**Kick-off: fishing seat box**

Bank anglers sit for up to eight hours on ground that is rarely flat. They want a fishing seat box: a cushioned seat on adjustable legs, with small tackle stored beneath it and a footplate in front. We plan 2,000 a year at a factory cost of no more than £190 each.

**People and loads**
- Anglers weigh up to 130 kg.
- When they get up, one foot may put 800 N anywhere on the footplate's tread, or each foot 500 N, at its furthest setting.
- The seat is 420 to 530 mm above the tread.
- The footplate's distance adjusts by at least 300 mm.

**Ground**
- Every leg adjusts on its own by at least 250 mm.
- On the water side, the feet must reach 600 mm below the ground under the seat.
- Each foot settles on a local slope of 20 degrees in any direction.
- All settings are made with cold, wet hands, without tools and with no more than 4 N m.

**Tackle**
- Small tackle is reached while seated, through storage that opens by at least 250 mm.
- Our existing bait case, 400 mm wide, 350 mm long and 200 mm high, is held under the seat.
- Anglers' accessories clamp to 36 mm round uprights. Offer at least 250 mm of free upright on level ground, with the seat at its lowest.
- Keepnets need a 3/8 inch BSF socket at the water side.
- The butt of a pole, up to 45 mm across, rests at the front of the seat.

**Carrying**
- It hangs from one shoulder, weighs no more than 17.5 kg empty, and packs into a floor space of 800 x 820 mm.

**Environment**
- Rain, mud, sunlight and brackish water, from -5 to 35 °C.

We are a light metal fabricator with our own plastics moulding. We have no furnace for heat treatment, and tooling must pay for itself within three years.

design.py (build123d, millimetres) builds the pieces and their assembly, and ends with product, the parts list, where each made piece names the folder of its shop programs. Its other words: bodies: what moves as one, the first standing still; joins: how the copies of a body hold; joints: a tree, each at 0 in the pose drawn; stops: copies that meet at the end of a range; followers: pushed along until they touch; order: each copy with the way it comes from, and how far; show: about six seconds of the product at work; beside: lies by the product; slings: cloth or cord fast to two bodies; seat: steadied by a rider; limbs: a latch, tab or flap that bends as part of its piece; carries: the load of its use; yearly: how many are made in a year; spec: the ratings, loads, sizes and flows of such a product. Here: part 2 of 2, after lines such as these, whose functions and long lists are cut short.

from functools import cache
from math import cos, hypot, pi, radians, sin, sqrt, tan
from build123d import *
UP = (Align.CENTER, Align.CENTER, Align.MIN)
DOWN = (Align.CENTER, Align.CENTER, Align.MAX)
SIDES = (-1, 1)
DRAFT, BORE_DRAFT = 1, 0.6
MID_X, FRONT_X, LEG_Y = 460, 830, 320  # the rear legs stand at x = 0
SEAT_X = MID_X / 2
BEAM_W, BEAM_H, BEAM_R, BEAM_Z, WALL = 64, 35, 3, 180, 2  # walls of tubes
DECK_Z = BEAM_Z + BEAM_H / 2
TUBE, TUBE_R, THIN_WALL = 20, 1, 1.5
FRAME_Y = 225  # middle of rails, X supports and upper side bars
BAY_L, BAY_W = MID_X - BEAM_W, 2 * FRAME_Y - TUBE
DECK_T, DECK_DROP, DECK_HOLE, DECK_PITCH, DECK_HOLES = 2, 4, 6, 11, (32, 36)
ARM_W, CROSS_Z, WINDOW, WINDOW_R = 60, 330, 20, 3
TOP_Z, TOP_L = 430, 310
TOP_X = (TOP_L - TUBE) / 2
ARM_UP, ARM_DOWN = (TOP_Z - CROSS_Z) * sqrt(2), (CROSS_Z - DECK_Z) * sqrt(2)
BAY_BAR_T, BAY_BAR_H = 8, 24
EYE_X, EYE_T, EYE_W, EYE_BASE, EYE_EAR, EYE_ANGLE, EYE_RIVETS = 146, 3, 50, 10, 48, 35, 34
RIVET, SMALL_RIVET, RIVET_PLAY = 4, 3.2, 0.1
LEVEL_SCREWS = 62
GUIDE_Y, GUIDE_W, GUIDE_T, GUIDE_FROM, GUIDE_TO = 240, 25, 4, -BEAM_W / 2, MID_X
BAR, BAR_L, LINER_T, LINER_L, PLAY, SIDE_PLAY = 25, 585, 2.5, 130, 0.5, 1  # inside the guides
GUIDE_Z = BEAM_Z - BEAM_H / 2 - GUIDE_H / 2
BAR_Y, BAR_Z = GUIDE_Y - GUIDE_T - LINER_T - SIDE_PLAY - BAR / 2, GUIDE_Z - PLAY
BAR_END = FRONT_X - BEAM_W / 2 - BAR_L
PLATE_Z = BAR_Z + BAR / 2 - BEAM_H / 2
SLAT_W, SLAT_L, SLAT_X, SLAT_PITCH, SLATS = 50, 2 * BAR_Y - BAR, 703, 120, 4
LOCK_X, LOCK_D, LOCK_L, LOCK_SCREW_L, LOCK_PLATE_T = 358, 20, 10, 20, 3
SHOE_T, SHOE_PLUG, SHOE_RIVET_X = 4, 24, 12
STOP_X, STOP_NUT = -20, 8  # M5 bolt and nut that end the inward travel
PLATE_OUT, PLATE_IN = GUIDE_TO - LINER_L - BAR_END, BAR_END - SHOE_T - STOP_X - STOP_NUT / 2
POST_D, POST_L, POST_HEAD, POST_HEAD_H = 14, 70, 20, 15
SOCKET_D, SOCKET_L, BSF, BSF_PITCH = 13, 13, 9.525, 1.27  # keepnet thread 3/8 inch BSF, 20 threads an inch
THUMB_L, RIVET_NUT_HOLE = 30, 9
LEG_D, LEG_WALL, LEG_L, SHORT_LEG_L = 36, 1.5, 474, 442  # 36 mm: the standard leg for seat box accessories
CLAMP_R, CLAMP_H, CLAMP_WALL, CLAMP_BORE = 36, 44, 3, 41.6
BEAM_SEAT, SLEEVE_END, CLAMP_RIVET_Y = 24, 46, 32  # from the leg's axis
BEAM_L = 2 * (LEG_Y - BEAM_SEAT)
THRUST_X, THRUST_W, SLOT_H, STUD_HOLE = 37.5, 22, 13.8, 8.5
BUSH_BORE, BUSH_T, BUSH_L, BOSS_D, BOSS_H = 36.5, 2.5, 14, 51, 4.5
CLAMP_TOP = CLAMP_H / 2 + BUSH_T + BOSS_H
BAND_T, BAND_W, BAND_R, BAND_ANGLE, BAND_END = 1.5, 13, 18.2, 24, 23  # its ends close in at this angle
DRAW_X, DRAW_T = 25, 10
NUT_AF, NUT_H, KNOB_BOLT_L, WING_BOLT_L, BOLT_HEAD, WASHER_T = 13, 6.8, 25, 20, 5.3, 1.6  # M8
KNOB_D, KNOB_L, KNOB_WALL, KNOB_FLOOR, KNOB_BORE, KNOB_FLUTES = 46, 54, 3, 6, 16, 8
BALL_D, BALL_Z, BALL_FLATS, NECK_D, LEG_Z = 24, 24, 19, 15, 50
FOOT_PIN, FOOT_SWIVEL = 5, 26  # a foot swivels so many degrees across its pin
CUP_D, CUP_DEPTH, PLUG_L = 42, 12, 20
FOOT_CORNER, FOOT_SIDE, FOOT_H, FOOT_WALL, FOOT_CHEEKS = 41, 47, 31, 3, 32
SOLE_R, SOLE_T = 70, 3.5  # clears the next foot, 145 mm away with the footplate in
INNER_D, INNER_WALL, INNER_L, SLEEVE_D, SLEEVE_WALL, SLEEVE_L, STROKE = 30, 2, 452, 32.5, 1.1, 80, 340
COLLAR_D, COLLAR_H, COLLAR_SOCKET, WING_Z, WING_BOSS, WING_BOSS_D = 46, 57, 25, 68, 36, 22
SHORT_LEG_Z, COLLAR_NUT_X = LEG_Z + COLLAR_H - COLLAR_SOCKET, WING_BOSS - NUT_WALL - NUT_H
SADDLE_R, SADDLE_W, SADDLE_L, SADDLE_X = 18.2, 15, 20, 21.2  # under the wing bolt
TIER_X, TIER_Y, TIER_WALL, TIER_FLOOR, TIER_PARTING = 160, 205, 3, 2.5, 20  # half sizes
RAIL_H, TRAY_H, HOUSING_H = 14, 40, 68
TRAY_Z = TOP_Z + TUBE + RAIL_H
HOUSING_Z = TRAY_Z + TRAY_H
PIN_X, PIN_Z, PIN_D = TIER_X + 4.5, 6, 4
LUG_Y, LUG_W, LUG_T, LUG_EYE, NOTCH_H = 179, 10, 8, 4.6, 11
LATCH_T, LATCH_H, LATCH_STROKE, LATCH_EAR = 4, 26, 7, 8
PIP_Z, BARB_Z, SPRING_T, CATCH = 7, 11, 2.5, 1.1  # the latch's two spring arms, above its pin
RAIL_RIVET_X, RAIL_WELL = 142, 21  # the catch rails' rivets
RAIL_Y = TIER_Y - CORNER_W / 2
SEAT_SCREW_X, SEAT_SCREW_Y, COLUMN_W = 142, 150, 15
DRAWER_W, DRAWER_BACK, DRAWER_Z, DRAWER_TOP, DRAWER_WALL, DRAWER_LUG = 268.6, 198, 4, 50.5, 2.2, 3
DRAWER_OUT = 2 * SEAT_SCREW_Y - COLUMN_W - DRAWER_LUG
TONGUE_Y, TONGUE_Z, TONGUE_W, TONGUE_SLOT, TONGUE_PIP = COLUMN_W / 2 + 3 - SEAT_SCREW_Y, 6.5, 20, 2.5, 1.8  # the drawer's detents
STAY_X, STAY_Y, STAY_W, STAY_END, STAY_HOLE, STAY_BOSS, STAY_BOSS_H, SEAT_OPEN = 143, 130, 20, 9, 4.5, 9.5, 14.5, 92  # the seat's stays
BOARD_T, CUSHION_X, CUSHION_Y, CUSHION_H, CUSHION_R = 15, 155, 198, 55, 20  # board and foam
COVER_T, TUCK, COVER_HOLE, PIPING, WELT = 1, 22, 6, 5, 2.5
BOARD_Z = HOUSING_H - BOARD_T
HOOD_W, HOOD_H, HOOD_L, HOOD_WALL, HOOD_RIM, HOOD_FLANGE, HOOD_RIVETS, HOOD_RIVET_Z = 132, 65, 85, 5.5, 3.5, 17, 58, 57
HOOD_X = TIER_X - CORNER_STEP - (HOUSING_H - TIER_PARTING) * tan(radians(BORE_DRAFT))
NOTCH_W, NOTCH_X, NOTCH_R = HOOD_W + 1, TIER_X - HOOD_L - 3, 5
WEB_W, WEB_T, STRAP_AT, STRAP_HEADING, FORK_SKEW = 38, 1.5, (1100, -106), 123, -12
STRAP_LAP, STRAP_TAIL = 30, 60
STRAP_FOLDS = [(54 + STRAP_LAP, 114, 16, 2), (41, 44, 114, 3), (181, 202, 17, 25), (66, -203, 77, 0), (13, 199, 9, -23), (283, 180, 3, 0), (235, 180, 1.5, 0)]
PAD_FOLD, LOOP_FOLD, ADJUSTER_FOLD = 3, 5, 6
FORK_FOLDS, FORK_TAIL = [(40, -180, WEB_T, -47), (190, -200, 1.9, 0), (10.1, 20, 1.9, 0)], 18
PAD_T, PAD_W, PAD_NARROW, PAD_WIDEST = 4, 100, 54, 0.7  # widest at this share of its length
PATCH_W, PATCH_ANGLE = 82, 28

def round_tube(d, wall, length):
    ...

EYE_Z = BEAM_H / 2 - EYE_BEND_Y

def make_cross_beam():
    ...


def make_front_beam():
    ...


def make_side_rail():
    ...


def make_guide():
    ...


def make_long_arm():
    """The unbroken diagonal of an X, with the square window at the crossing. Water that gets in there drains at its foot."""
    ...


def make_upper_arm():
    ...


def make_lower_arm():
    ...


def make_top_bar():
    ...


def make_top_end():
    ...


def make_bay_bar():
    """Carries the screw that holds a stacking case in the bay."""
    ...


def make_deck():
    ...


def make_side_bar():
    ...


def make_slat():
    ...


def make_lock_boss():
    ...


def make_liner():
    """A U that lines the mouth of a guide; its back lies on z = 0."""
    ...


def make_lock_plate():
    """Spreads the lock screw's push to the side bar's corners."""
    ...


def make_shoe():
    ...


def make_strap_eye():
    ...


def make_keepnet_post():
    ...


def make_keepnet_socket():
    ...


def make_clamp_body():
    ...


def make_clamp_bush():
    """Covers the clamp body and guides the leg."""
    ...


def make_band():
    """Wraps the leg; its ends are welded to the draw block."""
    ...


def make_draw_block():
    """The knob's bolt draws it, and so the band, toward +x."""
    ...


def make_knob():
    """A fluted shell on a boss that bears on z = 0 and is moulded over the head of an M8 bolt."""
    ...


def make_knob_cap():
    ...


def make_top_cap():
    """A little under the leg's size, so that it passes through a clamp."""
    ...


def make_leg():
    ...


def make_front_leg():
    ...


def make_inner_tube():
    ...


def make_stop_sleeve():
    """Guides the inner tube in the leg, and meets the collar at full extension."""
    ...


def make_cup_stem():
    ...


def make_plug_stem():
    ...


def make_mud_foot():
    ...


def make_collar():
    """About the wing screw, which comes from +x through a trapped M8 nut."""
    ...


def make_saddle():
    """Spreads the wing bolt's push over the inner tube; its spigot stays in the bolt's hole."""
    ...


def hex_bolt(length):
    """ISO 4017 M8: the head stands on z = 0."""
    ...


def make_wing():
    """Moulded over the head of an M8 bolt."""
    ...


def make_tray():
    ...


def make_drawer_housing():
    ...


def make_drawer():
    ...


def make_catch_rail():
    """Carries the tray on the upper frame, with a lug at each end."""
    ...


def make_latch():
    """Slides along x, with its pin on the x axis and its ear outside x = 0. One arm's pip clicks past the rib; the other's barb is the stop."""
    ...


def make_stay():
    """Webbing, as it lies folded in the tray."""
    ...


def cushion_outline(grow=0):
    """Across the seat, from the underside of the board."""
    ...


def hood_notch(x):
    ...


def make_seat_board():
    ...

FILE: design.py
def make_foam():
    with BuildPart() as foam:
        extrude(Plane.XZ * cushion_outline(), CUSHION_Y, both=True)
        split(bisect_by=Plane.XY.offset(BOARD_T), keep=Keep.TOP)
        add(hood_notch(NOTCH_X), mode=Mode.SUBTRACT)
    return foam.part

def make_cover():
    """One panel over the top, front and back, tucked under the board."""
    with BuildPart() as cover:
        with BuildSketch(Plane.XZ):
            add(cushion_outline(COVER_T))
            add(cushion_outline(), mode=Mode.SUBTRACT)
            Rectangle(2 * (CUSHION_X - TUCK), BOARD_T, mode=Mode.SUBTRACT)
        extrude(amount=CUSHION_Y + COVER_T, both=True)
        add(hood_notch(NOTCH_X), mode=Mode.SUBTRACT)
        with GridLocations(2 * SEAT_SCREW_X, 2 * SEAT_SCREW_Y, 2, 2):
            Cylinder(COVER_HOLE / 2, 2 * COVER_T, align=DOWN, mode=Mode.SUBTRACT)
    return cover.part


END_TUCK = CUSHION_X - TUCK - 1


def make_end_panel():
    """Stands on y = 0, tucked under the board toward -y."""
    with BuildPart() as panel:
        with BuildSketch(Plane.XZ):
            add(cushion_outline())
            Rectangle(3 * CUSHION_X, 2 * COVER_T, mode=Mode.SUBTRACT)
        extrude(amount=-COVER_T)
        with BuildSketch(Plane.YZ):
            with BuildLine():
                bend = JernArc((COVER_T / 2, COVER_T), (0, -1), 1.5 * COVER_T, -90)
                Line(bend @ 1, (-TUCK, -COVER_T / 2))
            trace(line_width=COVER_T)
        extrude(amount=END_TUCK, both=True)
    return panel.part


def make_pole_cup():
    """A hood that takes a pole's butt; the back of its flange lies on x = 0. Its floor is bonded to the seat board."""
    def section(x, w, h, r, inset):
        with BuildSketch(Plane.YZ.offset(x)) as outline:
            with Locations((0, inset - x * tan(radians(BORE_DRAFT)))):
                Rectangle(w - 2 * inset, h - 2 * inset, align=(Align.CENTER, Align.MIN))
            fillet(outline.vertices().group_by(Axis.Y)[-1], r - inset)
            fillet(outline.vertices().group_by(Axis.Y)[0], HOOD_WALL + 1 - inset)
        return outline.sketch

    with BuildPart() as cup:
        loft([section(0, HOOD_W, HOOD_H, 23, 0), section(-HOOD_L, HOOD_W - 3, HOOD_H - 8, 13, 0)], ruled=True)
        with BuildSketch(Plane.YZ) as flange:
            with Locations((0, -HOOD_FLANGE)):
                Rectangle(HOOD_W + 3, HOOD_H + HOOD_FLANGE + 1.5, align=(Align.CENTER, Align.MIN))
            fillet(flange.vertices().group_by(Axis.Y)[-1], 24.5)
            fillet(flange.vertices().group_by(Axis.Y)[0], 4)
            with Locations(*[(y, HOOD_RIVET_Z - HOUSING_H) for y in (-HOOD_RIVETS, 0, HOOD_RIVETS)]):
                Circle((SMALL_RIVET + RIVET_PLAY) / 2, mode=Mode.SUBTRACT)
        extrude(amount=HOOD_RIM)
        loft([section(HOOD_RIM, HOOD_W, HOOD_H, 23, HOOD_WALL), section(HOOD_WALL - HOOD_L, HOOD_W - 3, HOOD_H - 8, 13, HOOD_WALL)], ruled=True, mode=Mode.SUBTRACT)
    return cup.part


# ---- Strap

def fold_places(folds, t=WEB_T, steps=16):
    """For each fold, the places along it: x runs down the middle of the webbing, z is its face."""
    here, places = Location(), []
    for run, angle, radius, skew in folds:
        r = (radius + t / 2) * (1 if angle > 0 else -1)
        start, drift = here * Pos(run, 0) * Rot(0, 0, skew), radians(angle) * r * tan(radians(skew))
        places.append([start * Pos(0, -drift * k / steps, r) * Rot(0, -angle * k / steps, 0) * Pos(0, 0, -r) * Rot(0, 0, -skew) for k in range(steps + 1)])
        here = places[-1][-1]
    return places


def across(place, w, t, skew=0):
    return Face.make_rect(w / cos(radians(skew)), t, Plane.YZ).moved(place * Rot(0, 0, skew))


def webbing(folds, tail):
    """A strip lofted along its folds and the straight runs between them."""
    places = fold_places(folds)
    first, last = (across(place, WEB_W, WEB_T) for place in (Location(), places[-1][-1] * Pos(tail, 0)))
    bends = [[across(place, WEB_W, WEB_T, fold[3]) for place in row] for fold, row in zip(folds, places)]
    runs = [[a[-1], b[0]] for a, b in zip([[first], *bends], [*bends, [last]])]
    skin = [face for row in bends + runs for face in Shell.make_loft([section.outer_wire() for section in row]).faces()]
    return Solid(Shell([first, last, *skin]))


def make_strap():
    return webbing(STRAP_FOLDS, STRAP_TAIL)


def make_fork():
    """Lies across an end of the strap and folds into two tails, each looped round a hook."""
    with BuildPart() as fork:
        add(webbing(FORK_FOLDS, FORK_TAIL))
        mirror(about=Plane.YZ)
    return fork.part


PAD_ANGLE, PAD_R = STRAP_FOLDS[PAD_FOLD][1], STRAP_FOLDS[PAD_FOLD][2] + WEB_T


def pad_width(share):
    return PAD_W - (PAD_W - PAD_NARROW) * (share / PAD_WIDEST - 1) ** 2


def make_pad():
    places = fold_places([(0, PAD_ANGLE, PAD_R, 0)], PAD_T)[0]
    with BuildPart() as pad:
        loft([across(place, pad_width(k / (len(places) - 1)), PAD_T) for k, place in enumerate(places)])
    return pad.part


def make_patch():
    """Holds the strap down on the end of the pad; it is curved about y."""
    with BuildPart() as patch:
        with BuildSketch():
            with Locations((PAD_R - 1.5 * WEB_T, 0)):
                Rectangle(WEB_T, PATCH_W)
        revolve(axis=Axis.Y, revolution_arc=PATCH_ANGLE)
    return patch.part


# ---- Bought parts

def screw(d, length, head, high):
    """A pan or button head on z = 0."""
    with BuildPart() as part:
        Cylinder(head / 2, high, align=UP)
        fillet(part.edges().sort_by(Axis.Z)[-1], 0.7 * high)
        Cylinder(d / 2, length, align=DOWN)
    return part.part


def nut(d, af, high):
    with BuildPart() as part:
        with BuildSketch():
            RegularPolygon(af / 2, 6, major_radius=False)
        extrude(amount=high)
        Hole(d / 2)
    return part.part


def blind_rivet(d, grip):
    """As set, with its mandrel; the head lies on z = 0."""
    with BuildPart() as rivet:
        with BuildSketch(Plane.XZ):
            with BuildLine():
                Polyline((1.05 * d, 0.15 * d), (1.05 * d, 0), (d / 2, 0), (d / 2, -grip), (0.72 * d, -grip - 0.2 * d), (0.72 * d, -grip - 0.5 * d), (0.46 * d, -grip - 1.4 * d), (0, -grip - 1.4 * d), (0, 0.1 * d), (0.3 * d, 0.1 * d), (0.3 * d, 0.42 * d))
                ThreePointArc((0.3 * d, 0.42 * d), (0.67 * d, 0.34 * d), (1.05 * d, 0.15 * d))
            make_face()
        revolve(axis=Axis.Z)
    return rivet.part


def foot_pin():
    with BuildPart() as rivet:
        Cylinder(FOOT_PIN / 2, FOOT_CHEEKS, align=DOWN)
        with Locations(Plane.XY, Plane.XY.offset(-FOOT_CHEEKS).reverse()):
            add(screw(FOOT_PIN, 1, 8.8, 3))
    return rivet.part


def rivet_nut():
    with BuildPart() as part:
        Cylinder(13 / 2, 1.5, align=UP)
        Cylinder(8.9 / 2, 14, align=DOWN)
        with Locations((0, 0, 1.5)):
            CounterBoreHole(6 / 2, 7.2 / 2, 9)
    return part.part


def thumb_screw(d, length, head):
    with BuildPart() as part:
        Cylinder(head / 2, 12, align=UP)
        fillet(part.edges().sort_by(Axis.Z)[-1], 2)
        with PolarLocations(head / 2 + 1, 10):
            Cylinder(2, 12, align=UP, mode=Mode.SUBTRACT)
        Cylinder(d / 2, length, align=DOWN)
    return part.part


def level_vial():
    with BuildPart() as vial:
        with Locations(Plane.YZ):
            Cylinder(3.5, 26)
    return vial.part.moved(Pos(0, 0, 7.5))


def level_case():
    with BuildPart() as case:
        with BuildSketch():
            SlotOverall(LEVEL_SCREWS + 12, 12)
            with GridLocations(LEVEL_SCREWS, 0, 2, 1):
                Circle(1.6, mode=Mode.SUBTRACT)
        extrude(amount=3)
        with BuildSketch(Plane.XZ):
            Trapezoid(52, 9, 42, align=(Align.CENTER, Align.MIN))
        extrude(amount=6, both=True)
        add(level_vial(), mode=Mode.SUBTRACT)
    return case.part


def staple():
    with BuildPart() as part:
        with Locations((0, 0, 0.65)):
            Box(12.8, 0.95, 8, align=DOWN)
        Box(11.5, 1, 8, align=DOWN, mode=Mode.SUBTRACT)
    return part.part


def cord(d, points, radius):
    with BuildPart() as part:
        with BuildLine() as path:
            FilletPolyline(*points, radius=radius)
        with BuildSketch(Plane(path.line @ 0, z_dir=path.line % 0)):
            Circle(d / 2)
        sweep()
    return part.part


def snap_hook():
    """The bar of its eye lies on the y axis."""
    with BuildPart() as hook:
        half = WEB_W / 2 + 3
        add(cord(3.4, [(11, 0), (10, half), (0, half), (0, -half), (10, -half), (11, -0.01)], 3))
        with Locations(Plane.YZ.offset(8)):
            Cylinder(4.15, 16, align=UP)
        add(cord(4.4, [(22, 0.4), (62, 13), (62, -13), (34, -4.2)], 9.5))
        add(cord(3, [(36, -4.8), (26, -1.8), (20, -1.5)], 5))
    return hook.part


def adjuster():
    """The strap's end is looped round the middle bar, on the y axis; the strap runs between this and the two outer bars."""
    with BuildPart() as slide:
        with Locations(Plane.XZ):
            Cylinder(1.4, WEB_W + 4)
        with Locations(*[(s * 12, 0, -7.8) for s in SIDES]):
            Box(5, WEB_W + 4, 3.6)
        with Locations(*[(0, s * (WEB_W / 2 + 2.5), -3.4) for s in SIDES]):
            Box(29, 3, 12.4)
    return slide.part


# ---- Where the copies stand

def at(origin, z=(0, 0, 1), x=(1, 0, 0)):
    return Plane(origin, x_dir=x, z_dir=z).location


def along_x(origin, up=1):
    return at(origin, (1, 0, 0), (0, up, 0))


def along_y(origin):
    return at(origin, (0, 1, 0), (-1, 0, 0))


def bend_axis(place, fold):
    """The middle of what a fold wraps round."""
    return place * Pos(0, 0, (fold[2] + WEB_T / 2) * (1 if fold[1] > 0 else -1))


# The legs, from the rear: (x, side, height of the clamp, the way its knob points)
CLAMPS = [(x, s, z, k) for x, z, k in ((0, BEAM_Z, 1), (MID_X, BEAM_Z, -1), (FRONT_X, PLATE_Z, -1)) for s in SIDES]
LEG_AXES = [Vector(x + k * (BUSH_BORE - LEG_D) / 2, s * LEG_Y, 0) for x, s, z, k in CLAMPS]  # drawn against the bushes
KNOB_X = THRUST_X + WASHER_T
WING_X = SADDLE_X + WING_BOLT_L
CORNERS = [(i, j) for i in (1, -1) for j in SIDES]  # the front pair first
TIERS = (TRAY_Z, HOUSING_Z)
SEAT_Z = HOUSING_Z + BOARD_Z
STAPLES = [Location((i * (CUSHION_X - TUCK / 2 - 2), y, -COVER_T), (180, 0, 90)) for i in SIDES for y in (-180, -120, -80, 80, 120, 180)]
STAPLES += [Location((x, j * (CUSHION_Y - TUCK / 2 - 2), -COVER_T), (180, 0, 0)) for j in SIDES for x in range(-110, 111, 55)]

if __name__ == "__main__":
    clamps = [at((x, s * LEG_Y, z), (0, 0, -k * s), (k, 0, 0)) for x, s, z, k in CLAMPS]
    bands = [c * Pos(BUSH_BORE / 2 + BAND_R - LEG_D, 0) for c in clamps]
    knobs = [c * along_x((KNOB_X, 0, 0)) for c in clamps]
    feet = [Pos(axis) * Rot(0, 0, -90 * (n > 3)) for n, axis in enumerate(LEG_AXES)]
    collars = [Pos(axis) * Pos(0, 0, WING_Z) * Rot(0, 0, 180) for axis in LEG_AXES[4:]]
    wings = [c * along_x((WING_X, 0, 0), -1) * Rot(0, 0, 115) for c in collars]
    stay_screws = [Plane((SEAT_X + x, s * STAY_Y, z + way * WEB_T), z_dir=(0, 0, way)).location for x, z, way in ((0, TRAY_Z + STAY_BOSS_H, 1), (STAY_X, HOUSING_Z, -1)) for s in SIDES]
    crossings = [Pos(SEAT_X, s * FRAME_Y, CROSS_Z) for s in SIDES]
    eyes = [at((SEAT_X + i * EYE_X, s * (FRAME_Y + TUBE / 2), BEAM_Z + EYE_Z), (0, s, 0), (-s, 0, 0)) for s in SIDES for i in SIDES]
    guides = [along_x((GUIDE_FROM, s * GUIDE_Y, GUIDE_Z), s) for s in SIDES]
    bars = [along_x((BAR_END, s * BAR_Y, BAR_Z), s) for s in SIDES]
    levels = [Pos(SEAT_X, -FRAME_Y, TOP_Z + TUBE), Pos(SEAT_X + TOP_X, 0, TOP_Z + TUBE) * Rot(0, 0, 90)]
    housing, seat = Pos(SEAT_X, 0, HOUSING_Z), Pos(SEAT_X, 0, SEAT_Z)
    hood = housing * Pos(HOOD_X, 0, HOUSING_H) * Rot(0, -BORE_DRAFT, 0)
    rear_face = along_x((FRONT_X - BEAM_W / 2, 0, PLATE_Z)) * Rot(180, 0, 0)
    strap = Pos(*STRAP_AT, 3 * WEB_T) * Rot(0, 0, STRAP_HEADING) * Pos(-STRAP_LAP, 0)
    folds = [[strap * place for place in row] for row in fold_places(STRAP_FOLDS)]

    forks = [strap * Pos(WEB_W / 2, 0, WEB_T) * Rot(0, 0, 90 + FORK_SKEW), folds[LOOP_FOLD][0] * Pos(-WEB_W / 2, 0, WEB_T) * Rot(0, 0, -90)]
    hook_eye = bend_axis(fold_places(FORK_FOLDS)[1][0], FORK_FOLDS[1]).position
    hooks = [Pos(s * hook_eye.X, hook_eye.Y, hook_eye.Z) * Rot(0, 0, 90 + s * (90 + 2 * FORK_FOLDS[0][3])) for s in SIDES]
    welt_x, welt_z = (c + (CUSHION_R + COVER_T + WELT / 2) / sqrt(2) for c in (CUSHION_X - CUSHION_R, BOARD_T + CUSHION_H - CUSHION_R))
    piping_x, piping_z = CUSHION_X + COVER_T / 2, BOARD_T + CUSHION_H + COVER_T / 2

    cross_beam, side_rail, guide, lock_boss, bay_bar = make_cross_beam(), make_side_rail(), make_guide(), make_lock_boss(), make_bay_bar()
    long_arm, upper_arm, lower_arm, top_bar, top_end = make_long_arm(), make_upper_arm(), make_lower_arm(), make_top_bar(), make_top_end()
    side_bar, slat, liner, shoe, strap_eye, catch_rail = make_side_bar(), make_slat(), make_liner(), make_shoe(), make_strap_eye(), make_catch_rail()
    clamp_body, clamp_bush, band, knob, knob_cap, wing = make_clamp_body(), make_clamp_bush(), make_band(), make_knob(), make_knob_cap(), make_wing()
    leg, front_leg, inner_tube, stop_sleeve, collar, top_cap = make_leg(), make_front_leg(), make_inner_tube(), make_stop_sleeve(), make_collar(), make_top_cap()
    cup_stem, plug_stem, mud_foot, latch, end_panel, fork = make_cup_stem(), make_plug_stem(), make_mud_foot(), make_latch(), make_end_panel(), make_fork()
    lock_plate, draw_block, saddle, stay = make_lock_plate(), make_draw_block(), make_saddle(), make_stay()
    knob_bolt, wing_bolt, m8_nut, washer, stay_washer = hex_bolt(KNOB_BOLT_L), hex_bolt(WING_BOLT_L), nut(8, NUT_AF, NUT_H), round_tube(16, 3.8, WASHER_T), round_tube(12, 3.85, 1)
    pin, thumb, lock_screw = foot_pin(), thumb_screw(6, THUMB_L, 20), thumb_screw(8, LOCK_SCREW_L, 25)
    clamp_rivet, eye_rivet = blind_rivet(RIVET, CLAMP_R - BEAM_W / 2 + WALL), blind_rivet(RIVET, EYE_T + WALL)
    cup_rivet, shoe_rivet = blind_rivet(SMALL_RIVET, HOOD_RIM + 2.4), blind_rivet(SMALL_RIVET, WALL + 3.4)
    seat_screw, stay_screw = screw(4.2, 16, 8, 3.4), screw(4.2, 13, 8, 3.4)
    level_screw, stop_bolt, stop_nut = screw(2.9, 9.5, 5.5, 2.4), screw(5, 12, 9.5, 2.75), nut(5, STOP_NUT, 6.2)
    case, vial, wire_staple, hook = level_case(), level_vial(), staple(), snap_hook()
    piping = cord(PIPING, [(-piping_x, 0, BOARD_T + 0.5), (-piping_x, 0, piping_z), (piping_x, 0, piping_z), (piping_x, 0, BOARD_T + 0.5)], CUSHION_R + COVER_T / 2)
    welt = Cylinder(WELT / 2, CUSHION_Y - NOTCH_W / 2, align=UP)

    assembly = Compound(children=[
        *[along_y((x, -BEAM_L / 2, BEAM_Z)) * cross_beam for x in (0, MID_X)],  # Cross beam
        *[at((SEAT_X - s * BAY_L / 2, s * FRAME_Y, BEAM_Z), (s, 0, 0), (0, s, 0)) * side_rail for s in SIDES],  # Side rail
        Pos(SEAT_X, 0, DECK_Z - DECK_DROP - DECK_T) * make_deck(),  # Deck-1
        *[place * guide for place in guides],  # Guide
        *[at((LOCK_X, s * GUIDE_Y, GUIDE_Z), (0, s, 0)) * lock_boss for s in SIDES],  # Lock boss
        *[c * Rot(0, -45, 0) * Rot(0, 0, 180) * Pos(0, 0, -ARM_DOWN) * long_arm for c in crossings],  # Long arm
        *[c * Rot(0, 225, 0) * Pos(0, 0, ARM_W / 2) * lower_arm for c in crossings],  # Lower arm
        *[c * Rot(0, 45, 0) * Pos(0, 0, ARM_W / 2) * upper_arm for c in crossings],  # Upper arm
        *[at((SEAT_X, s * (BAY_W + BAY_BAR_T) / 2, DECK_Z + BAY_BAR_H / 2), (0, -1, 0)) * bay_bar for s in SIDES],  # Bay bar
        *[at((SEAT_X - s * TOP_X, s * FRAME_Y, TOP_Z + TUBE / 2), (s, 0, 0), (0, s, 0)) * top_end for s in SIDES],  # Top end
        *[at((SEAT_X + s * TOP_X, s * FRAME_Y, TOP_Z + TUBE / 2), (0, -s, 0), (s, 0, 0)) * top_bar for s in SIDES],  # Top bar
        *[place * strap_eye for place in eyes],  # Strap eye
        *[place * Pos(s * EYE_RIVETS / 2, 0, EYE_T) * eye_rivet for place in eyes for s in SIDES],  # Eye rivet
        *[at((SEAT_X, s * (BAY_W / 2 - 2 + THUMB_L), DECK_Z + BAY_BAR_H / 2), (0, s, 0)) * thumb for s in SIDES],  # Thumb screw
        *[Pos(SEAT_X, 0, TRAY_Z) * Rot(0, 0, turn) * catch_rail for turn in (180, 0)],  # Catch rail
        *[Pos(SEAT_X + i * RAIL_RIVET_X, j * RAIL_Y, TOP_Z + TUBE + 3) * eye_rivet for i, j in CORNERS],  # Rail rivet
        *[place * case for place in levels],  # Level case
        *[place * vial for place in levels],  # Level vial
        *[place * Pos(s * LEVEL_SCREWS / 2, 0, 3) * level_screw for place in levels for s in SIDES],  # Level screw
        *[at((GUIDE_TO - LINER_L / 2, s * (GUIDE_Y - GUIDE_T), GUIDE_Z), (0, s, 0)) * liner for s in SIDES],  # Liner
        *[at((LOCK_X, s * (BAR_Y + (BAR + LOCK_PLATE_T) / 2), GUIDE_Z - BAR / 2)) * lock_plate for s in SIDES],  # Lock plate
        *[at((LOCK_X, s * (BAR_Y + BAR / 2 + LOCK_PLATE_T + LOCK_SCREW_L), GUIDE_Z), (0, s, 0)) * lock_screw for s in SIDES],  # Lock screw
        *[at((STOP_X, s * GUIDE_Y, GUIDE_Z), (0, s, 0)) * stop_bolt for s in SIDES],  # Stop bolt
        *[at((STOP_X, s * (GUIDE_Y - GUIDE_T), GUIDE_Z), (0, -s, 0), (0, 0, 1)) * stop_nut for s in SIDES],  # Stop nut
        along_y((FRONT_X, -BEAM_L / 2, PLATE_Z)) * make_front_beam(),  # Front beam-1
        *[place * side_bar for place in bars],  # Side bar
        *[along_y((SLAT_X - n * SLAT_PITCH, -SLAT_L / 2, BAR_Z + (BAR - TUBE) / 2)) * slat for n in range(SLATS)],  # Slat
        *[place * shoe for place in bars],  # Shoe
        *[at((BAR_END + SHOE_RIVET_X, s * SLAT_L / 2, BAR_Z), (0, -s, 0)) * shoe_rivet for s in SIDES],  # Shoe rivet
        Pos(FRONT_X, 0, PLATE_Z + BEAM_H / 2) * make_keepnet_post(),  # Keepnet post-1
        Pos(FRONT_X, 0, PLATE_Z + BEAM_H / 2 + POST_HEAD_H - SOCKET_L) * make_keepnet_socket(),  # Keepnet socket-1
        rear_face * rivet_nut(),  # Rivet nut-1
        rear_face * Pos(0, 0, THUMB_L - (BEAM_W - POST_D) / 2) * thumb,  # Thumb screw-3
        *[c * clamp_body for c in clamps],  # Clamp body
        *[c * Rot(0, turn, 0) * Pos(0, 0, CLAMP_H / 2) * clamp_bush for c in clamps for turn in (0, 180)],  # Clamp bush
        *[c * at((s * CLAMP_R, CLAMP_RIVET_Y, 0), (s, 0, 0), (0, 1, 0)) * clamp_rivet for c in clamps for s in SIDES],  # Clamp rivet
        *[place * band for place in bands],  # Band
        *[place * draw_block for place in bands],  # Draw block
        *[place * Pos(0, 0, -WASHER_T) * washer for place in knobs],  # Knob washer
        *[place * knob for place in knobs],  # Knob
        *[place * Pos(0, 0, KNOB_FLOOR) * knob_bolt for place in knobs],  # Knob bolt
        *[place * Pos(0, 0, KNOB_L) * knob_cap for place in knobs],  # Knob cap
        *[place * Pos(0, 0, LEG_Z) * leg for place in feet[:4]],  # Leg
        *[place * Pos(0, 0, SHORT_LEG_Z) * front_leg for place in feet[4:]],  # Front leg
        *[place * Pos(0, 0, LEG_Z + LEG_L) * top_cap for place in feet],  # Top cap
        *[place * collar for place in collars],  # Collar
        *[place * along_x((COLLAR_NUT_X, 0, 0)) * Rot(0, 0, 30) * m8_nut for place in collars],  # Collar nut
        *[place * saddle for place in collars],  # Saddle
        *[place * wing for place in wings],  # Wing
        *[place * wing_bolt for place in wings],  # Wing bolt
        *[place * Pos(0, 0, LEG_Z) * inner_tube for place in feet[4:]],  # Inner tube
        *[place * Pos(0, 0, SHORT_LEG_Z + STROKE) * stop_sleeve for place in feet[4:]],  # Stop sleeve
        *[place * Pos(0, 0, BALL_Z) * cup_stem for place in feet[:4]],  # Cup stem
        *[place * Pos(0, 0, BALL_Z) * plug_stem for place in feet[4:]],  # Plug stem
        *[place * mud_foot for place in feet],  # Mud foot
        *[place * at((0, -FOOT_CHEEKS / 2, BALL_Z), (0, -1, 0)) * pin for place in feet],  # Foot pin
        Pos(SEAT_X, 0, TRAY_Z) * make_tray(),  # Tray-1
        housing * make_drawer_housing(),  # Drawer housing-1
        *[at((SEAT_X + i * PIN_X, j * TIER_Y, z + PIN_Z), (j, 0, 0), (0, j, 0)) * latch for z in TIERS for i, j in CORNERS],  # Latch
        housing * make_drawer(),  # Drawer-1
        *[Pos(SEAT_X, s * STAY_Y, TRAY_Z) * stay for s in SIDES],  # Stay
        *[place * stay_washer for place in stay_screws],  # Stay washer
        *[place * Pos(0, 0, 1) * stay_screw for place in stay_screws],  # Stay screw
        seat * make_seat_board(),  # Seat board-1
        seat * make_foam(),  # Foam-1
        seat * make_cover(),  # Cover-1
        *[seat * Rot(0, 0, turn) * Pos(0, CUSHION_Y) * end_panel for turn in (180, 0)],  # End panel
        *[seat * Pos(0, s * (CUSHION_Y + COVER_T + PIPING / 2)) * piping for s in SIDES],  # Piping
        *[seat * at((welt_x, s * NOTCH_W / 2, welt_z), (0, s, 0)) * welt for s in SIDES],  # Welt
        *[seat * place * wire_staple for place in STAPLES],  # Staple
        *[seat * Pos(i * SEAT_SCREW_X, j * SEAT_SCREW_Y, -COVER_T - 3) * Rot(180, 0, 0) * seat_screw for i, j in CORNERS],  # Seat screw
        hood * make_pole_cup(),  # Pole cup-1
        *[hood * along_x((HOOD_RIM, y, HOOD_RIVET_Z - HOUSING_H)) * cup_rivet for y in (-HOOD_RIVETS, 0, HOOD_RIVETS)],  # Cup rivet
        strap * make_strap(),  # Strap-1
        *[place * fork for place in forks],  # Fork
        *[place * eye * hook for place in forks for eye in hooks],  # Snap hook
        bend_axis(folds[ADJUSTER_FOLD][0], STRAP_FOLDS[ADJUSTER_FOLD]) * Rot(180, 0, 0) * adjuster(),  # Adjuster-1
        folds[PAD_FOLD][0] * Pos(0, 0, (WEB_T + PAD_T) / 2) * make_pad(),  # Pad-1
        bend_axis(folds[PAD_FOLD][-1], STRAP_FOLDS[PAD_FOLD]) * Rot(0, -90 - PATCH_ANGLE, 0) * make_patch(),  # Patch-1
    ])


# ---- The product

def copies(name, first, last=None):
    return [f"{name}-{n}" for n in range(first, (last or first) + 1)]


def put(names, way, travel):
    return {"put": names, "from": way, "travel": travel}


def each_side(name, travel, inward=False):
    """Copy 1 comes from -y and copy 2 from +y, or both from the middle."""
    return [put([f"{name}-{n}"], [0, -s if inward else s, 0], travel) for n, s in enumerate(SIDES, 1)]


def made(material, finish, *names):
    return {name: {"folder": name.lower().replace(" ", "_"), "material": material, "finish": finish} for name in names}


def thread(d, pitch, start, end, male=False):
    return [{"male": male, "d": d, "pitch": pitch, "from": start, "to": end}]


ABOVE, BELOW, FRONT, REAR = [0, 0, 1], [0, 0, -1], [1, 0, 0], [-1, 0, 0]
ALLOY, BLACK, POWDER, CLOTH = "aluminium 6063-T6", "#222225 plastic", "#2b2c31 paint", "#151517 fabric"
STAINLESS = {"material": "stainless steel 304", "finish": "stainless steel"}
STEEL_BLIND_RIVET = {"bought": "blind rivet 4 x 10, dome, stainless, grip 4.5 to 6.5", **STAINLESS, "grams": 1.5, "set": True}
SMALL_BLIND_RIVET = {"bought": "blind rivet 3.2 x 10, dome, aluminium, grip 5 to 7", "material": "aluminium AlMg3.5", "finish": "dark grey paint", "grams": 0.5, "set": True}
LEGS = copies("Leg", 1, 4) + copies("Front leg", 1, 2)
STEMS = copies("Cup stem", 1, 4) + copies("Plug stem", 1, 2)
LOOSEN = 180  # half a turn frees a clamp

pieces = {
    **made(ALLOY, POWDER, "Cross beam", "Front beam", "Side rail", "Long arm", "Lower arm", "Upper arm", "Bay bar", "Top end", "Top bar", "Slat"),
    **made("aluminium 6061-T6", POWDER, "Guide", "Lock boss", "Side bar"),
    **made("aluminium 5052-H32", "#4a4b50 paint", "Deck"),
    **made(ALLOY, "black anodised", "Leg", "Front leg"),
    **made("aluminium 6061-T6", "black anodised", "Inner tube", "Keepnet post"),
    **made("brass C360", "brass", "Keepnet socket"),
    **made("stainless steel 304", "stainless steel", "Strap eye", "Band", "Draw block", "Lock plate"),
    **made("PA6-GF30", BLACK, "Clamp body", "Clamp bush", "Knob", "Wing", "Collar", "Cup stem", "Plug stem", "Mud foot", "Saddle", "Catch rail", "Latch"),
    **made("acetal (POM)", BLACK, "Liner", "Shoe"),
    **made("TPE", BLACK, "Top cap", "Knob cap"),
    **made("PVC", BLACK, "Stop sleeve"),
    **made("ASA", BLACK, "Tray", "Drawer housing", "Drawer", "Pole cup"),
    **made("plywood", "plywood", "Seat board"),
    **made("foam", "black foam", "Foam"),
    **made("fabric", "#2e2e31 leather", "Cover", "End panel"),  # vinyl-coated cloth
    **made("fabric", CLOTH, "Strap", "Fork", "Pad", "Stay"),
    **made("leather", "#303033 leather", "Patch"),
    "Eye rivet": STEEL_BLIND_RIVET,
    "Rail rivet": STEEL_BLIND_RIVET,
    "Clamp rivet": {"bought": "blind rivet 4 x 10, dome, aluminium, grip 5 to 6.5", "material": "aluminium AlMg3.5", "finish": "dark grey paint", "grams": 0.8, "set": True},
    "Cup rivet": SMALL_BLIND_RIVET,
    "Shoe rivet": SMALL_BLIND_RIVET,
    "Foot pin": {"bought": f"RIVET {FOOT_PIN}x{FOOT_CHEEKS}", **STAINLESS},
    "Stay screw": {"bought": "TAPPING 4.2x13", **STAINLESS},
    "Stay washer": {"bought": "washer ISO 7093, 4.3 x 12 x 1", **STAINLESS, "grams": 0.8},
    "Seat screw": {"bought": "TAPPING 4.2x16", **STAINLESS},
    "Level screw": {"bought": "TAPPING 2.9x9.5", "material": "stainless steel 304", "finish": "blackened steel"},
    "Stop bolt": {"bought": "ISO7380 M5x12", "material": "stainless steel 304", "finish": "blackened steel"},
    "Stop nut": {"bought": "ISO7040 M5", **STAINLESS},
    "Knob bolt": {"bought": "ISO4017 M8x25", **STAINLESS},  # greased against galling
    "Wing bolt": {"bought": "ISO4017 M8x20", **STAINLESS},
    "Collar nut": {"bought": "ISO4032 M8", **STAINLESS},
    "Knob washer": {"bought": "ISO7089 M8", **STAINLESS},

    "Rivet nut": {"bought": "blind rivet nut M6, flat head, sheet 0.5-3, stainless", **STAINLESS, "grams": 4, "threads": thread(6, 1, [0, 0, -7.5], [0, 0, -14])},
    "Thumb screw": {"bought": "thumb screw M6 x 30, plastic head 20, locking patch", "material": "stainless steel 304", "finish": BLACK, "grams": 10, "threads": thread(6, 1, [0, 0, 0], [0, 0, -THUMB_L], True)},

    "Lock screw": {"bought": "thumb screw M8 x 20, plastic head 25, locking patch", "material": "stainless steel 304", "finish": BLACK, "grams": 16, "threads": thread(8, 1.25, [0, 0, 0], [0, 0, -LOCK_SCREW_L], True)},
    "Level case": {"bought": "screw-on spirit level 74 x 12", "material": "ABS", "finish": BLACK, "grams": 4},
    "Level vial": {"bought": "screw-on spirit level 74 x 12", "material": "acrylic", "finish": "#7fe0b0 plastic", "grams": 1},
    "Staple": {"bought": "staple 80/8, crown 12.8 x leg 8, upholstery", **STAINLESS, "grams": 0.13},
    "Piping": {"bought": "vinyl upholstery piping cord 5 mm", "material": "PVC", "finish": "#1fd39b plastic", "grams": 8},
    "Welt": {"bought": "vinyl upholstery piping cord 2.5 mm", "material": "PVC", "finish": BLACK, "grams": 1},
    "Snap hook": {"bought": "swivel snap hook for 38 mm webbing", "material": "zinc", "finish": "blackened steel", "grams": 20},
    "Adjuster": {"bought": "slide adjuster for 38 mm webbing", "material": "acetal (POM)", "finish": BLACK, "grams": 5},
}
pieces["Lock boss"]["threads"] = thread(8, 1.25, [0, 0, 0], [0, 0, LOCK_L])
pieces["Draw block"]["threads"] = thread(8, 1.25, [DRAW_X - DRAW_T / 2, 0, 0], [DRAW_X + DRAW_T / 2, 0, 0])

bodies = {
    "frame": ["Cross beam-1"],
    "footplate": ["Front beam-1", *copies("Side bar", 1, 2), *copies("Slat", 1, SLATS), *copies("Shoe", 1, 2), *copies("Shoe rivet", 1, 2), "Rivet nut-1",
                  *copies("Clamp body", 5, 6), *copies("Clamp bush", 9, 12), *copies("Clamp rivet", 9, 12), *copies("Band", 5, 6), *copies("Draw block", 5, 6), *copies("Knob washer", 5, 6)],
    "post": ["Keepnet post-1", "Keepnet socket-1"],
    "tray": ["Tray-1", *copies("Stay", 1, 2), *copies("Stay washer", 1, 2), *copies("Stay screw", 1, 2)],
    "seat": ["Drawer housing-1", "Seat board-1", "Foam-1", "Cover-1", *copies("End panel", 1, 2), *copies("Piping", 1, 2), *copies("Welt", 1, 2), *copies("Staple", 1, len(STAPLES)),
             *copies("Seat screw", 1, 4), "Pole cup-1", *copies("Cup rivet", 1, 3), *copies("Stay washer", 3, 4), *copies("Stay screw", 3, 4)],
    "drawer": ["Drawer-1"],
}
joins = [["Cover-1", name, "sew"] for name in copies("End panel", 1, 2) + copies("Piping", 1, 2) + copies("Welt", 1, 2)]
joins += [["Foam-1", "Seat board-1", "glue"], ["Pole cup-1", "Seat board-1", "glue"], ["Keepnet socket-1", "Keepnet post-1", "press"], ["Rivet nut-1", "Front beam-1", "crimp"]]
# The tail of each loop of webbing is also bar-tacked to its own run; the adjuster slides, and the hooks swivel and open
joins += [["Strap-1", "Fork-1", "sew"], ["Strap-1", "Pad-1", "sew"], ["Patch-1", "Strap-1", "sew"]]
ALL_ROUND = [-180, 180]
joints = [
    {"name": "footplate", "type": "slide", "on": "frame", "moves": "footplate", "at": [MID_X, 0, BAR_Z], "axis": FRONT, "range": [-PLATE_IN, PLATE_OUT], "after": {"lock 1": LOOSEN, "lock 2": LOOSEN},
     "holds_by": ["Lock plate-1", "Side bar-1"]},
    {"name": "post", "type": "turn-slide", "on": "footplate", "moves": "post", "at": [FRONT_X, 0, PLATE_Z], "axis": ABOVE, "range": {"slide": [0, POST_L - BEAM_H], "turn": ALL_ROUND}, "after": {"post screw": LOOSEN},
     "holds_by": ["Thumb screw-3", "Keepnet post-1"], "comes_out": True},
    {"name": "tray", "type": "slide", "on": "frame", "moves": "tray", "at": [SEAT_X, 0, TRAY_Z], "axis": ABOVE, "range": [0, NOTCH_H], "after": {f"latch {n}": LATCH_STROKE for n in range(1, 5)},
     "holds_by": ["Latch-1", "Catch rail-1"], "comes_out": True},
    # With its rear latches drawn too and its stays unscrewed, the seat lifts off the tray
    {"name": "seat", "type": "hinge", "on": "tray", "moves": "seat", "at": [SEAT_X - PIN_X, 0, HOUSING_Z + PIN_Z], "axis": [0, -1, 0], "range": [0, SEAT_OPEN], "after": {"latch 5": LATCH_STROKE, "latch 6": LATCH_STROKE}, "holds_by": "hand"},
    {"name": "drawer", "type": "slide", "on": "seat", "moves": "drawer", "at": [SEAT_X, 0, HOUSING_Z + DRAWER_Z], "axis": [0, -1, 0], "range": [0, DRAWER_OUT]},
]
stops = [
    {"joint": "footplate", "at": PLATE_OUT, "between": ["Shoe-1", "Liner-1"]},
    {"joint": "footplate", "at": -PLATE_IN, "between": ["Shoe-1", "Stop nut-1"]},
    {"joint": "seat", "at": 0, "between": ["Drawer housing-1", "Tray-1"]},
    {"joint": "drawer", "at": DRAWER_OUT, "between": ["Drawer-1", "Drawer housing-1"]},
]
limbs, followers = [], []


def hand_screw(name, on, parts, place, axis, pitch, out, further_in=0):
    """It can be screwed out, and further in, by these lengths."""
    bodies[name] = parts
    joints.append({"name": name, "type": "screw", "on": on, "moves": name, "at": list(place), "axis": axis, "pitch": pitch, "range": [-360 * further_in / pitch, 360 * out / pitch], "comes_out": True})


hand_screw("post screw", "footplate", ["Thumb screw-3"], (FRONT_X, 0, PLATE_Z), REAR, 1, 19)
for n, s in enumerate(SIDES, 1):
    # The two frames are TIG welded
    rail, long, lower, upper, end, side = (f"{name}-{n}" for name in ("Side rail", "Long arm", "Lower arm", "Upper arm", "Top end", "Side bar"))
    welds = [(rail, "Cross beam-1"), (rail, "Cross beam-2"), (rail, "Deck-1"), (f"Cross beam-{n}", "Deck-1"), (rail, f"Guide-{n}"), (f"Guide-{n}", f"Lock boss-{n}"), (rail, long), (rail, lower), (long, lower), (long, upper),
             (rail, f"Bay bar-{n}"), (end, long), (end, upper), (end, "Top bar-1"), (end, "Top bar-2"), (side, "Front beam-1"), *((side, slat) for slat in copies("Slat", 1, SLATS))]
    joins += [[a, b, "weld"] for a, b in welds]
    hand_screw(f"lock {n}", "frame", [f"Lock screw-{n}"], (LOCK_X, s * GUIDE_Y, GUIDE_Z), [0, s, 0], 1.25, LOCK_L + GUIDE_T + 1)
    hand_screw(f"bay screw {n}", "frame", [f"Thumb screw-{n}"], (SEAT_X, s * FRAME_Y, DECK_Z + BAY_BAR_H / 2), [0, s, 0], 1, BAY_BAR_T + 2, THUMB_L - BAY_BAR_T - 2)
    wall = s * (DRAWER_W - DRAWER_WALL) / 2
    limbs.append({"name": f"drawer detent {n}", "of": "Drawer-1", "box": [[wall - 4, TONGUE_Y - TONGUE_W / 2 - 1, TONGUE_Z + 0.5], [wall + 4, TONGUE_Y + TONGUE_W / 2 + 1, DRAWER_TOP + 1]],
                  "at": [SEAT_X + wall, TONGUE_Y, HOUSING_Z + TONGUE_Z], "axis": [0, -s, 0], "range": [0, 4]})
    followers.append({"joint": f"drawer detent {n}", "between": [f"drawer detent {n}", "Drawer housing-1"], "toward": -1})

latch_steps = []
for n, (z, (i, j)) in enumerate([(z, corner) for z in TIERS for corner in CORNERS], 1):
    on, block = ("tray", "Tray-1") if n < 5 else ("seat", "Drawer housing-1")
    x, y = SEAT_X + i * PIN_X, j * TIER_Y
    bodies[f"latch {n}"] = [f"Latch-{n}"]
    joints.append({"name": f"latch {n}", "type": "slide", "on": on, "moves": f"latch {n}", "at": [x, y, z + PIN_Z], "axis": [0, j, 0], "range": [0, LATCH_STROKE]})
    limbs += [{"name": f"latch {arm} {n}", "of": f"Latch-{n}", "box": [[-40, low - 1 + way / 4, -LATCH_T], [0, low + SPRING_T + 1 + way / 4, LATCH_T]],
               "at": [x, y, z + PIN_Z + low + SPRING_T / 2], "axis": [j * way, 0, 0], "range": [0, 2.5]} for arm, low, way in (("detent", PIP_Z, -1), ("barb", BARB_Z, 1))]
    followers.append({"joint": f"latch detent {n}", "between": [f"latch detent {n}", block], "toward": -1})
    latch_steps.append(put([f"Latch-{n}"], [0, j, 0], 40))

leg_steps = []
for n, ((x, s, z, k), axis, tube, stem) in enumerate(zip(CLAMPS, LEG_AXES, LEGS, STEMS), 1):
    on, m = "footplate" if n > 4 else "frame", n - 4
    hand_screw(f"knob {n}", on, [f"Knob-{n}", f"Knob bolt-{n}", f"Knob cap-{n}"], (x, s * LEG_Y, z), [k, 0, 0], 1.25, DRAW_T + 2)
    rise = z - CLAMP_TOP - LEG_Z - (COLLAR_H if n > 4 else CUP_DEPTH)
    joints.append({"name": f"leg {n}", "type": "turn-slide", "on": on, "moves": f"leg {n}", "at": [axis.X, axis.Y, z], "axis": BELOW, "range": {"slide": [-rise, LEG_Z + LEG_L - z - CLAMP_TOP], "turn": ALL_ROUND},
                   "after": {f"knob {n}": LOOSEN}, "holds_by": [f"Band-{n}", tube], "comes_out": True, "lifted": True})
    joins += [[f"Clamp bush-{2 * n - i}", f"Clamp body-{n}", "glue"] for i in (0, 1)]
    joins += [[f"Clamp body-{n}", "Front beam-1" if n > 4 else f"Cross beam-{(n + 1) // 2}", "glue"], [f"Band-{n}", f"Draw block-{n}", "weld"]]
    joins += [[f"Knob-{n}", f"Knob bolt-{n}", "overmould"], [f"Knob cap-{n}", f"Knob-{n}", "press"], [f"Top cap-{n}", tube, "press"]]
    bodies[f"foot {n}"] = [f"Mud foot-{n}", f"Foot pin-{n}"]
    if n > 4:
        bodies[f"leg {n}"] = [tube, f"Top cap-{n}", f"Collar-{m}", f"Collar nut-{m}", f"Saddle-{m}"]
        bodies[f"inner {m}"] = [f"Inner tube-{m}", f"Stop sleeve-{m}", stem]
        hand_screw(f"wing {m}", f"leg {n}", [f"Wing-{m}", f"Wing bolt-{m}"], (axis.X, axis.Y, WING_Z), REAR, 1.25, WING_BOSS - SADDLE_X)
        joints.append({"name": f"inner {m}", "type": "turn-slide", "on": f"leg {n}", "moves": f"inner {m}", "at": [axis.X, axis.Y, WING_Z], "axis": BELOW, "range": {"slide": [0, STROKE], "turn": ALL_ROUND},
                       "after": {f"wing {m}": LOOSEN}, "holds_by": [f"Saddle-{m}", f"Inner tube-{m}"], "lifted": True})
        stops += [{"joint": f"inner {m}.slide", "at": STROKE, "between": [f"Stop sleeve-{m}", f"Collar-{m}"]}, {"joint": f"inner {m}.slide", "at": 0, "between": [stem, f"Collar-{m}"]}]
        joins += [[f"Collar-{m}", tube, "glue"], [stem, f"Inner tube-{m}", "glue"], [f"Stop sleeve-{m}", f"Inner tube-{m}", "glue"], [f"Wing-{m}", f"Wing bolt-{m}", "overmould"]]
        steps = [{"put": [f"Collar-{m}"]}, put([f"Collar nut-{m}"], BELOW, 30), {"put": [f"Saddle-{m}"], "path": [[12, 0, 0], [0, 0, -40]]}, put([f"Inner tube-{m}"], ABOVE, 60), put([f"Stop sleeve-{m}"], ABOVE, 100),
                 put([tube], ABOVE, 450), put([stem], BELOW, 40), {"group": f"wing {m}", "steps": [{"put": [f"Wing bolt-{m}"]}, put([f"Wing-{m}"], REAR, 20)]}, put([f"@wing {m}"], REAR, 30)]
    else:
        bodies[f"leg {n}"] = [tube, f"Top cap-{n}", stem]
        joins.append([stem, tube, "glue"])
        steps = [{"put": [tube]}, put([stem], BELOW, 30)]
    pin_way = [1, 0, 0] if n > 4 else [0, 1, 0]
    joints.append({"name": f"foot {n}", "type": "ball", "on": f"inner {m}" if n > 4 else f"leg {n}", "moves": f"foot {n}", "at": [axis.X, axis.Y, BALL_Z], "axis": pin_way,
                   "range": {"tilt": [-FOOT_SWIVEL, FOOT_SWIVEL], "lean": [-FOOT_SWIVEL, FOOT_SWIVEL], "turn": [-63 if n > 4 else -60, 29]}, "holds_by": "hand", "lifted": True})
    leg_steps += [
        {"group": f"band {n}", "steps": [{"put": [f"Band-{n}"]}, put([f"Draw block-{n}"], ABOVE, 20)]},
        {"group": f"clamp {n}", "steps": [{"put": [f"Clamp body-{n}"]}, put([f"@band {n}"], [0, s, 0], 70), *(put([f"Clamp bush-{2 * n - i}"], [0, 0, k * s * (1 - 2 * i)], 30) for i in (0, 1))]},
        put([f"@clamp {n}"], [0, s, 0], 40),
        *(put([f"Clamp rivet-{2 * n - i}"], [k * (1 - 2 * i), 0, 0], 20) for i in (0, 1)),
        {"group": f"knob {n}", "steps": [{"put": [f"Knob bolt-{n}"]}, put([f"Knob-{n}"], [k, 0, 0], 20), put([f"Knob cap-{n}"], [k, 0, 0], 10), put([f"Knob washer-{n}"], [-k, 0, 0], 30)]},
        put([f"@knob {n}"], [k, 0, 0], 30),
        {"group": f"leg {n}", "steps": [*steps, put([f"Top cap-{n}"], ABOVE, 20), put([f"Mud foot-{n}"], BELOW, 30), put([f"Foot pin-{n}"], [-v for v in pin_way], 50)]},
        put([f"@leg {n}"], BELOW, 450),
    ]

order = [
    {"put": ["Cross beam-1"]}, put(copies("Side rail", 1, 2), FRONT, 20), put(["Cross beam-2"], FRONT, 20), put(["Deck-1"], ABOVE, 40), put(copies("Guide", 1, 2), BELOW, 20), *each_side("Lock boss", 20),
    put(copies("Bay bar", 1, 2), ABOVE, 30), *each_side("Lower arm", 30), *each_side("Long arm", 30), *each_side("Upper arm", 30), put(copies("Top end", 1, 2), ABOVE, 30), put(copies("Top bar", 1, 2), ABOVE, 30),
    {"group": "footplate", "steps": [
        {"put": ["Front beam-1"]}, put(copies("Side bar", 1, 2), REAR, 20), put(copies("Slat", 1, SLATS), ABOVE, 30),
        put(["Rivet nut-1"], REAR, 20), {"group": "post", "steps": [{"put": ["Keepnet post-1"]}, put(["Keepnet socket-1"], ABOVE, 20)]}, put(["@post"], ABOVE, 80), put(["Thumb screw-3"], REAR, 35)]},
    *(put(copies("Strap eye", n, n + 1), [0, s, 0], 20) for n, s in ((1, -1), (3, 1))), *(put(copies("Eye rivet", n, n + 3), [0, s, 0], 20) for n, s in ((1, -1), (5, 1))), *each_side("Thumb screw", 35),
    put(copies("Catch rail", 1, 2), ABOVE, 20), put(copies("Rail rivet", 1, 4), ABOVE, 30), put(copies("Level case", 1, 2) + copies("Level vial", 1, 2), ABOVE, 20), put(copies("Level screw", 1, 4), ABOVE, 20),
    *each_side("Liner", 40, inward=True), *each_side("Lock plate", 40, inward=True), put(["@footplate"], FRONT, 320), put(copies("Shoe", 1, 2), REAR, 280), *each_side("Shoe rivet", 20, inward=True),
    *each_side("Stop nut", 40, inward=True), *each_side("Stop bolt", 20), *each_side("Lock screw", 30),
    *leg_steps,
    put(["Tray-1"], ABOVE, 20), *latch_steps[:4], put(copies("Stay", 1, 2), ABOVE, 40), put(copies("Stay washer", 1, 2), ABOVE, 5), put(copies("Stay screw", 1, 2), ABOVE, 15),
    # The cover is sewn first, drawn down over the foam and tucked under
    {"group": "cushion", "steps": [
        {"put": ["Seat board-1"]}, put(["Foam-1"], ABOVE, 20), {"put": ["Cover-1"], "from": [0, 1, 0], "travel": 420}, *each_side("End panel", 40), *each_side("Piping", 10), put(copies("Welt", 1, 2), FRONT, 10),
        put(copies("Staple", 1, len(STAPLES)), BELOW, 15)]},
    # The stays' upper screws go in last, with the seat open
    {"group": "seat", "steps": [
        {"put": ["Drawer housing-1"]}, put(["Drawer-1"], ABOVE, 80), put(["@cushion"], ABOVE, 30), put(copies("Seat screw", 1, 4), BELOW, 70), put(["Pole cup-1"], FRONT, 100), put(copies("Cup rivet", 1, 3), FRONT, 20),
        put(copies("Stay washer", 3, 4), BELOW, 15), put(copies("Stay screw", 3, 4), BELOW, 15)]},
    put(["@seat"], ABOVE, 20), *latch_steps[4:],
    {"group": "strap", "steps": [
        {"put": copies("Snap hook", 1, 4) + ["Adjuster-1"]}, {"put": copies("Fork", 1, 2), "in_place": "threaded"}, {"put": ["Strap-1"], "in_place": "threaded"}, put(["Pad-1"], [0, 1, 0], 200), put(["Patch-1"], ABOVE, 20)]},
    put(["@strap"], ABOVE, 20),
]

product = {
    "name": "Fishing seat box",
    "yearly": 2000,
    "pieces": pieces,
    "bodies": bodies,
    "joins": joins,
    "joints": joints,
    "stops": stops,
    "limbs": limbs,
    "followers": followers,
    "slings": [[name, "tray", "seat"] for name in copies("Stay", 1, 2)],
    "order": order,
    "beside": ["Strap-1", "Pad-1", "Patch-1", "Adjuster-1", *copies("Fork", 1, 2), *copies("Snap hook", 1, 4)],
    "carries": [{"on": ["Cover-1"], "newtons": 1500}, {"on": copies("Slat", 1, 2), "newtons": 1000}],
    "show": [
        {"move": {"lock 1": LOOSEN, "lock 2": LOOSEN}, "seconds": 0.4}, {"move": {"footplate": -PLATE_IN}, "seconds": 1}, {"move": {"footplate": 0, "drawer": DRAWER_OUT}, "seconds": 1},
        {"move": {"drawer": 0, "lock 1": 0, "lock 2": 0}, "seconds": 0.8}, {"move": {"latch 5": LATCH_STROKE, "latch 6": LATCH_STROKE, "knob 3": LOOSEN}, "seconds": 0.4},
        {"move": {"seat": SEAT_OPEN, "leg 3.slide": -80}, "seconds": 1.2}, {"move": {"seat": 0, "leg 3.slide": 0}, "seconds": 1.2}, {"move": {"latch 5": 0, "latch 6": 0, "knob 3": 0}, "seconds": 0.4},
    ],
    "spec": {"size": [None, 2 * (LEG_Y + SOLE_R), None], "grams": 16000, "mates": [["Keepnet socket-1", "3/8-20"]]},
}
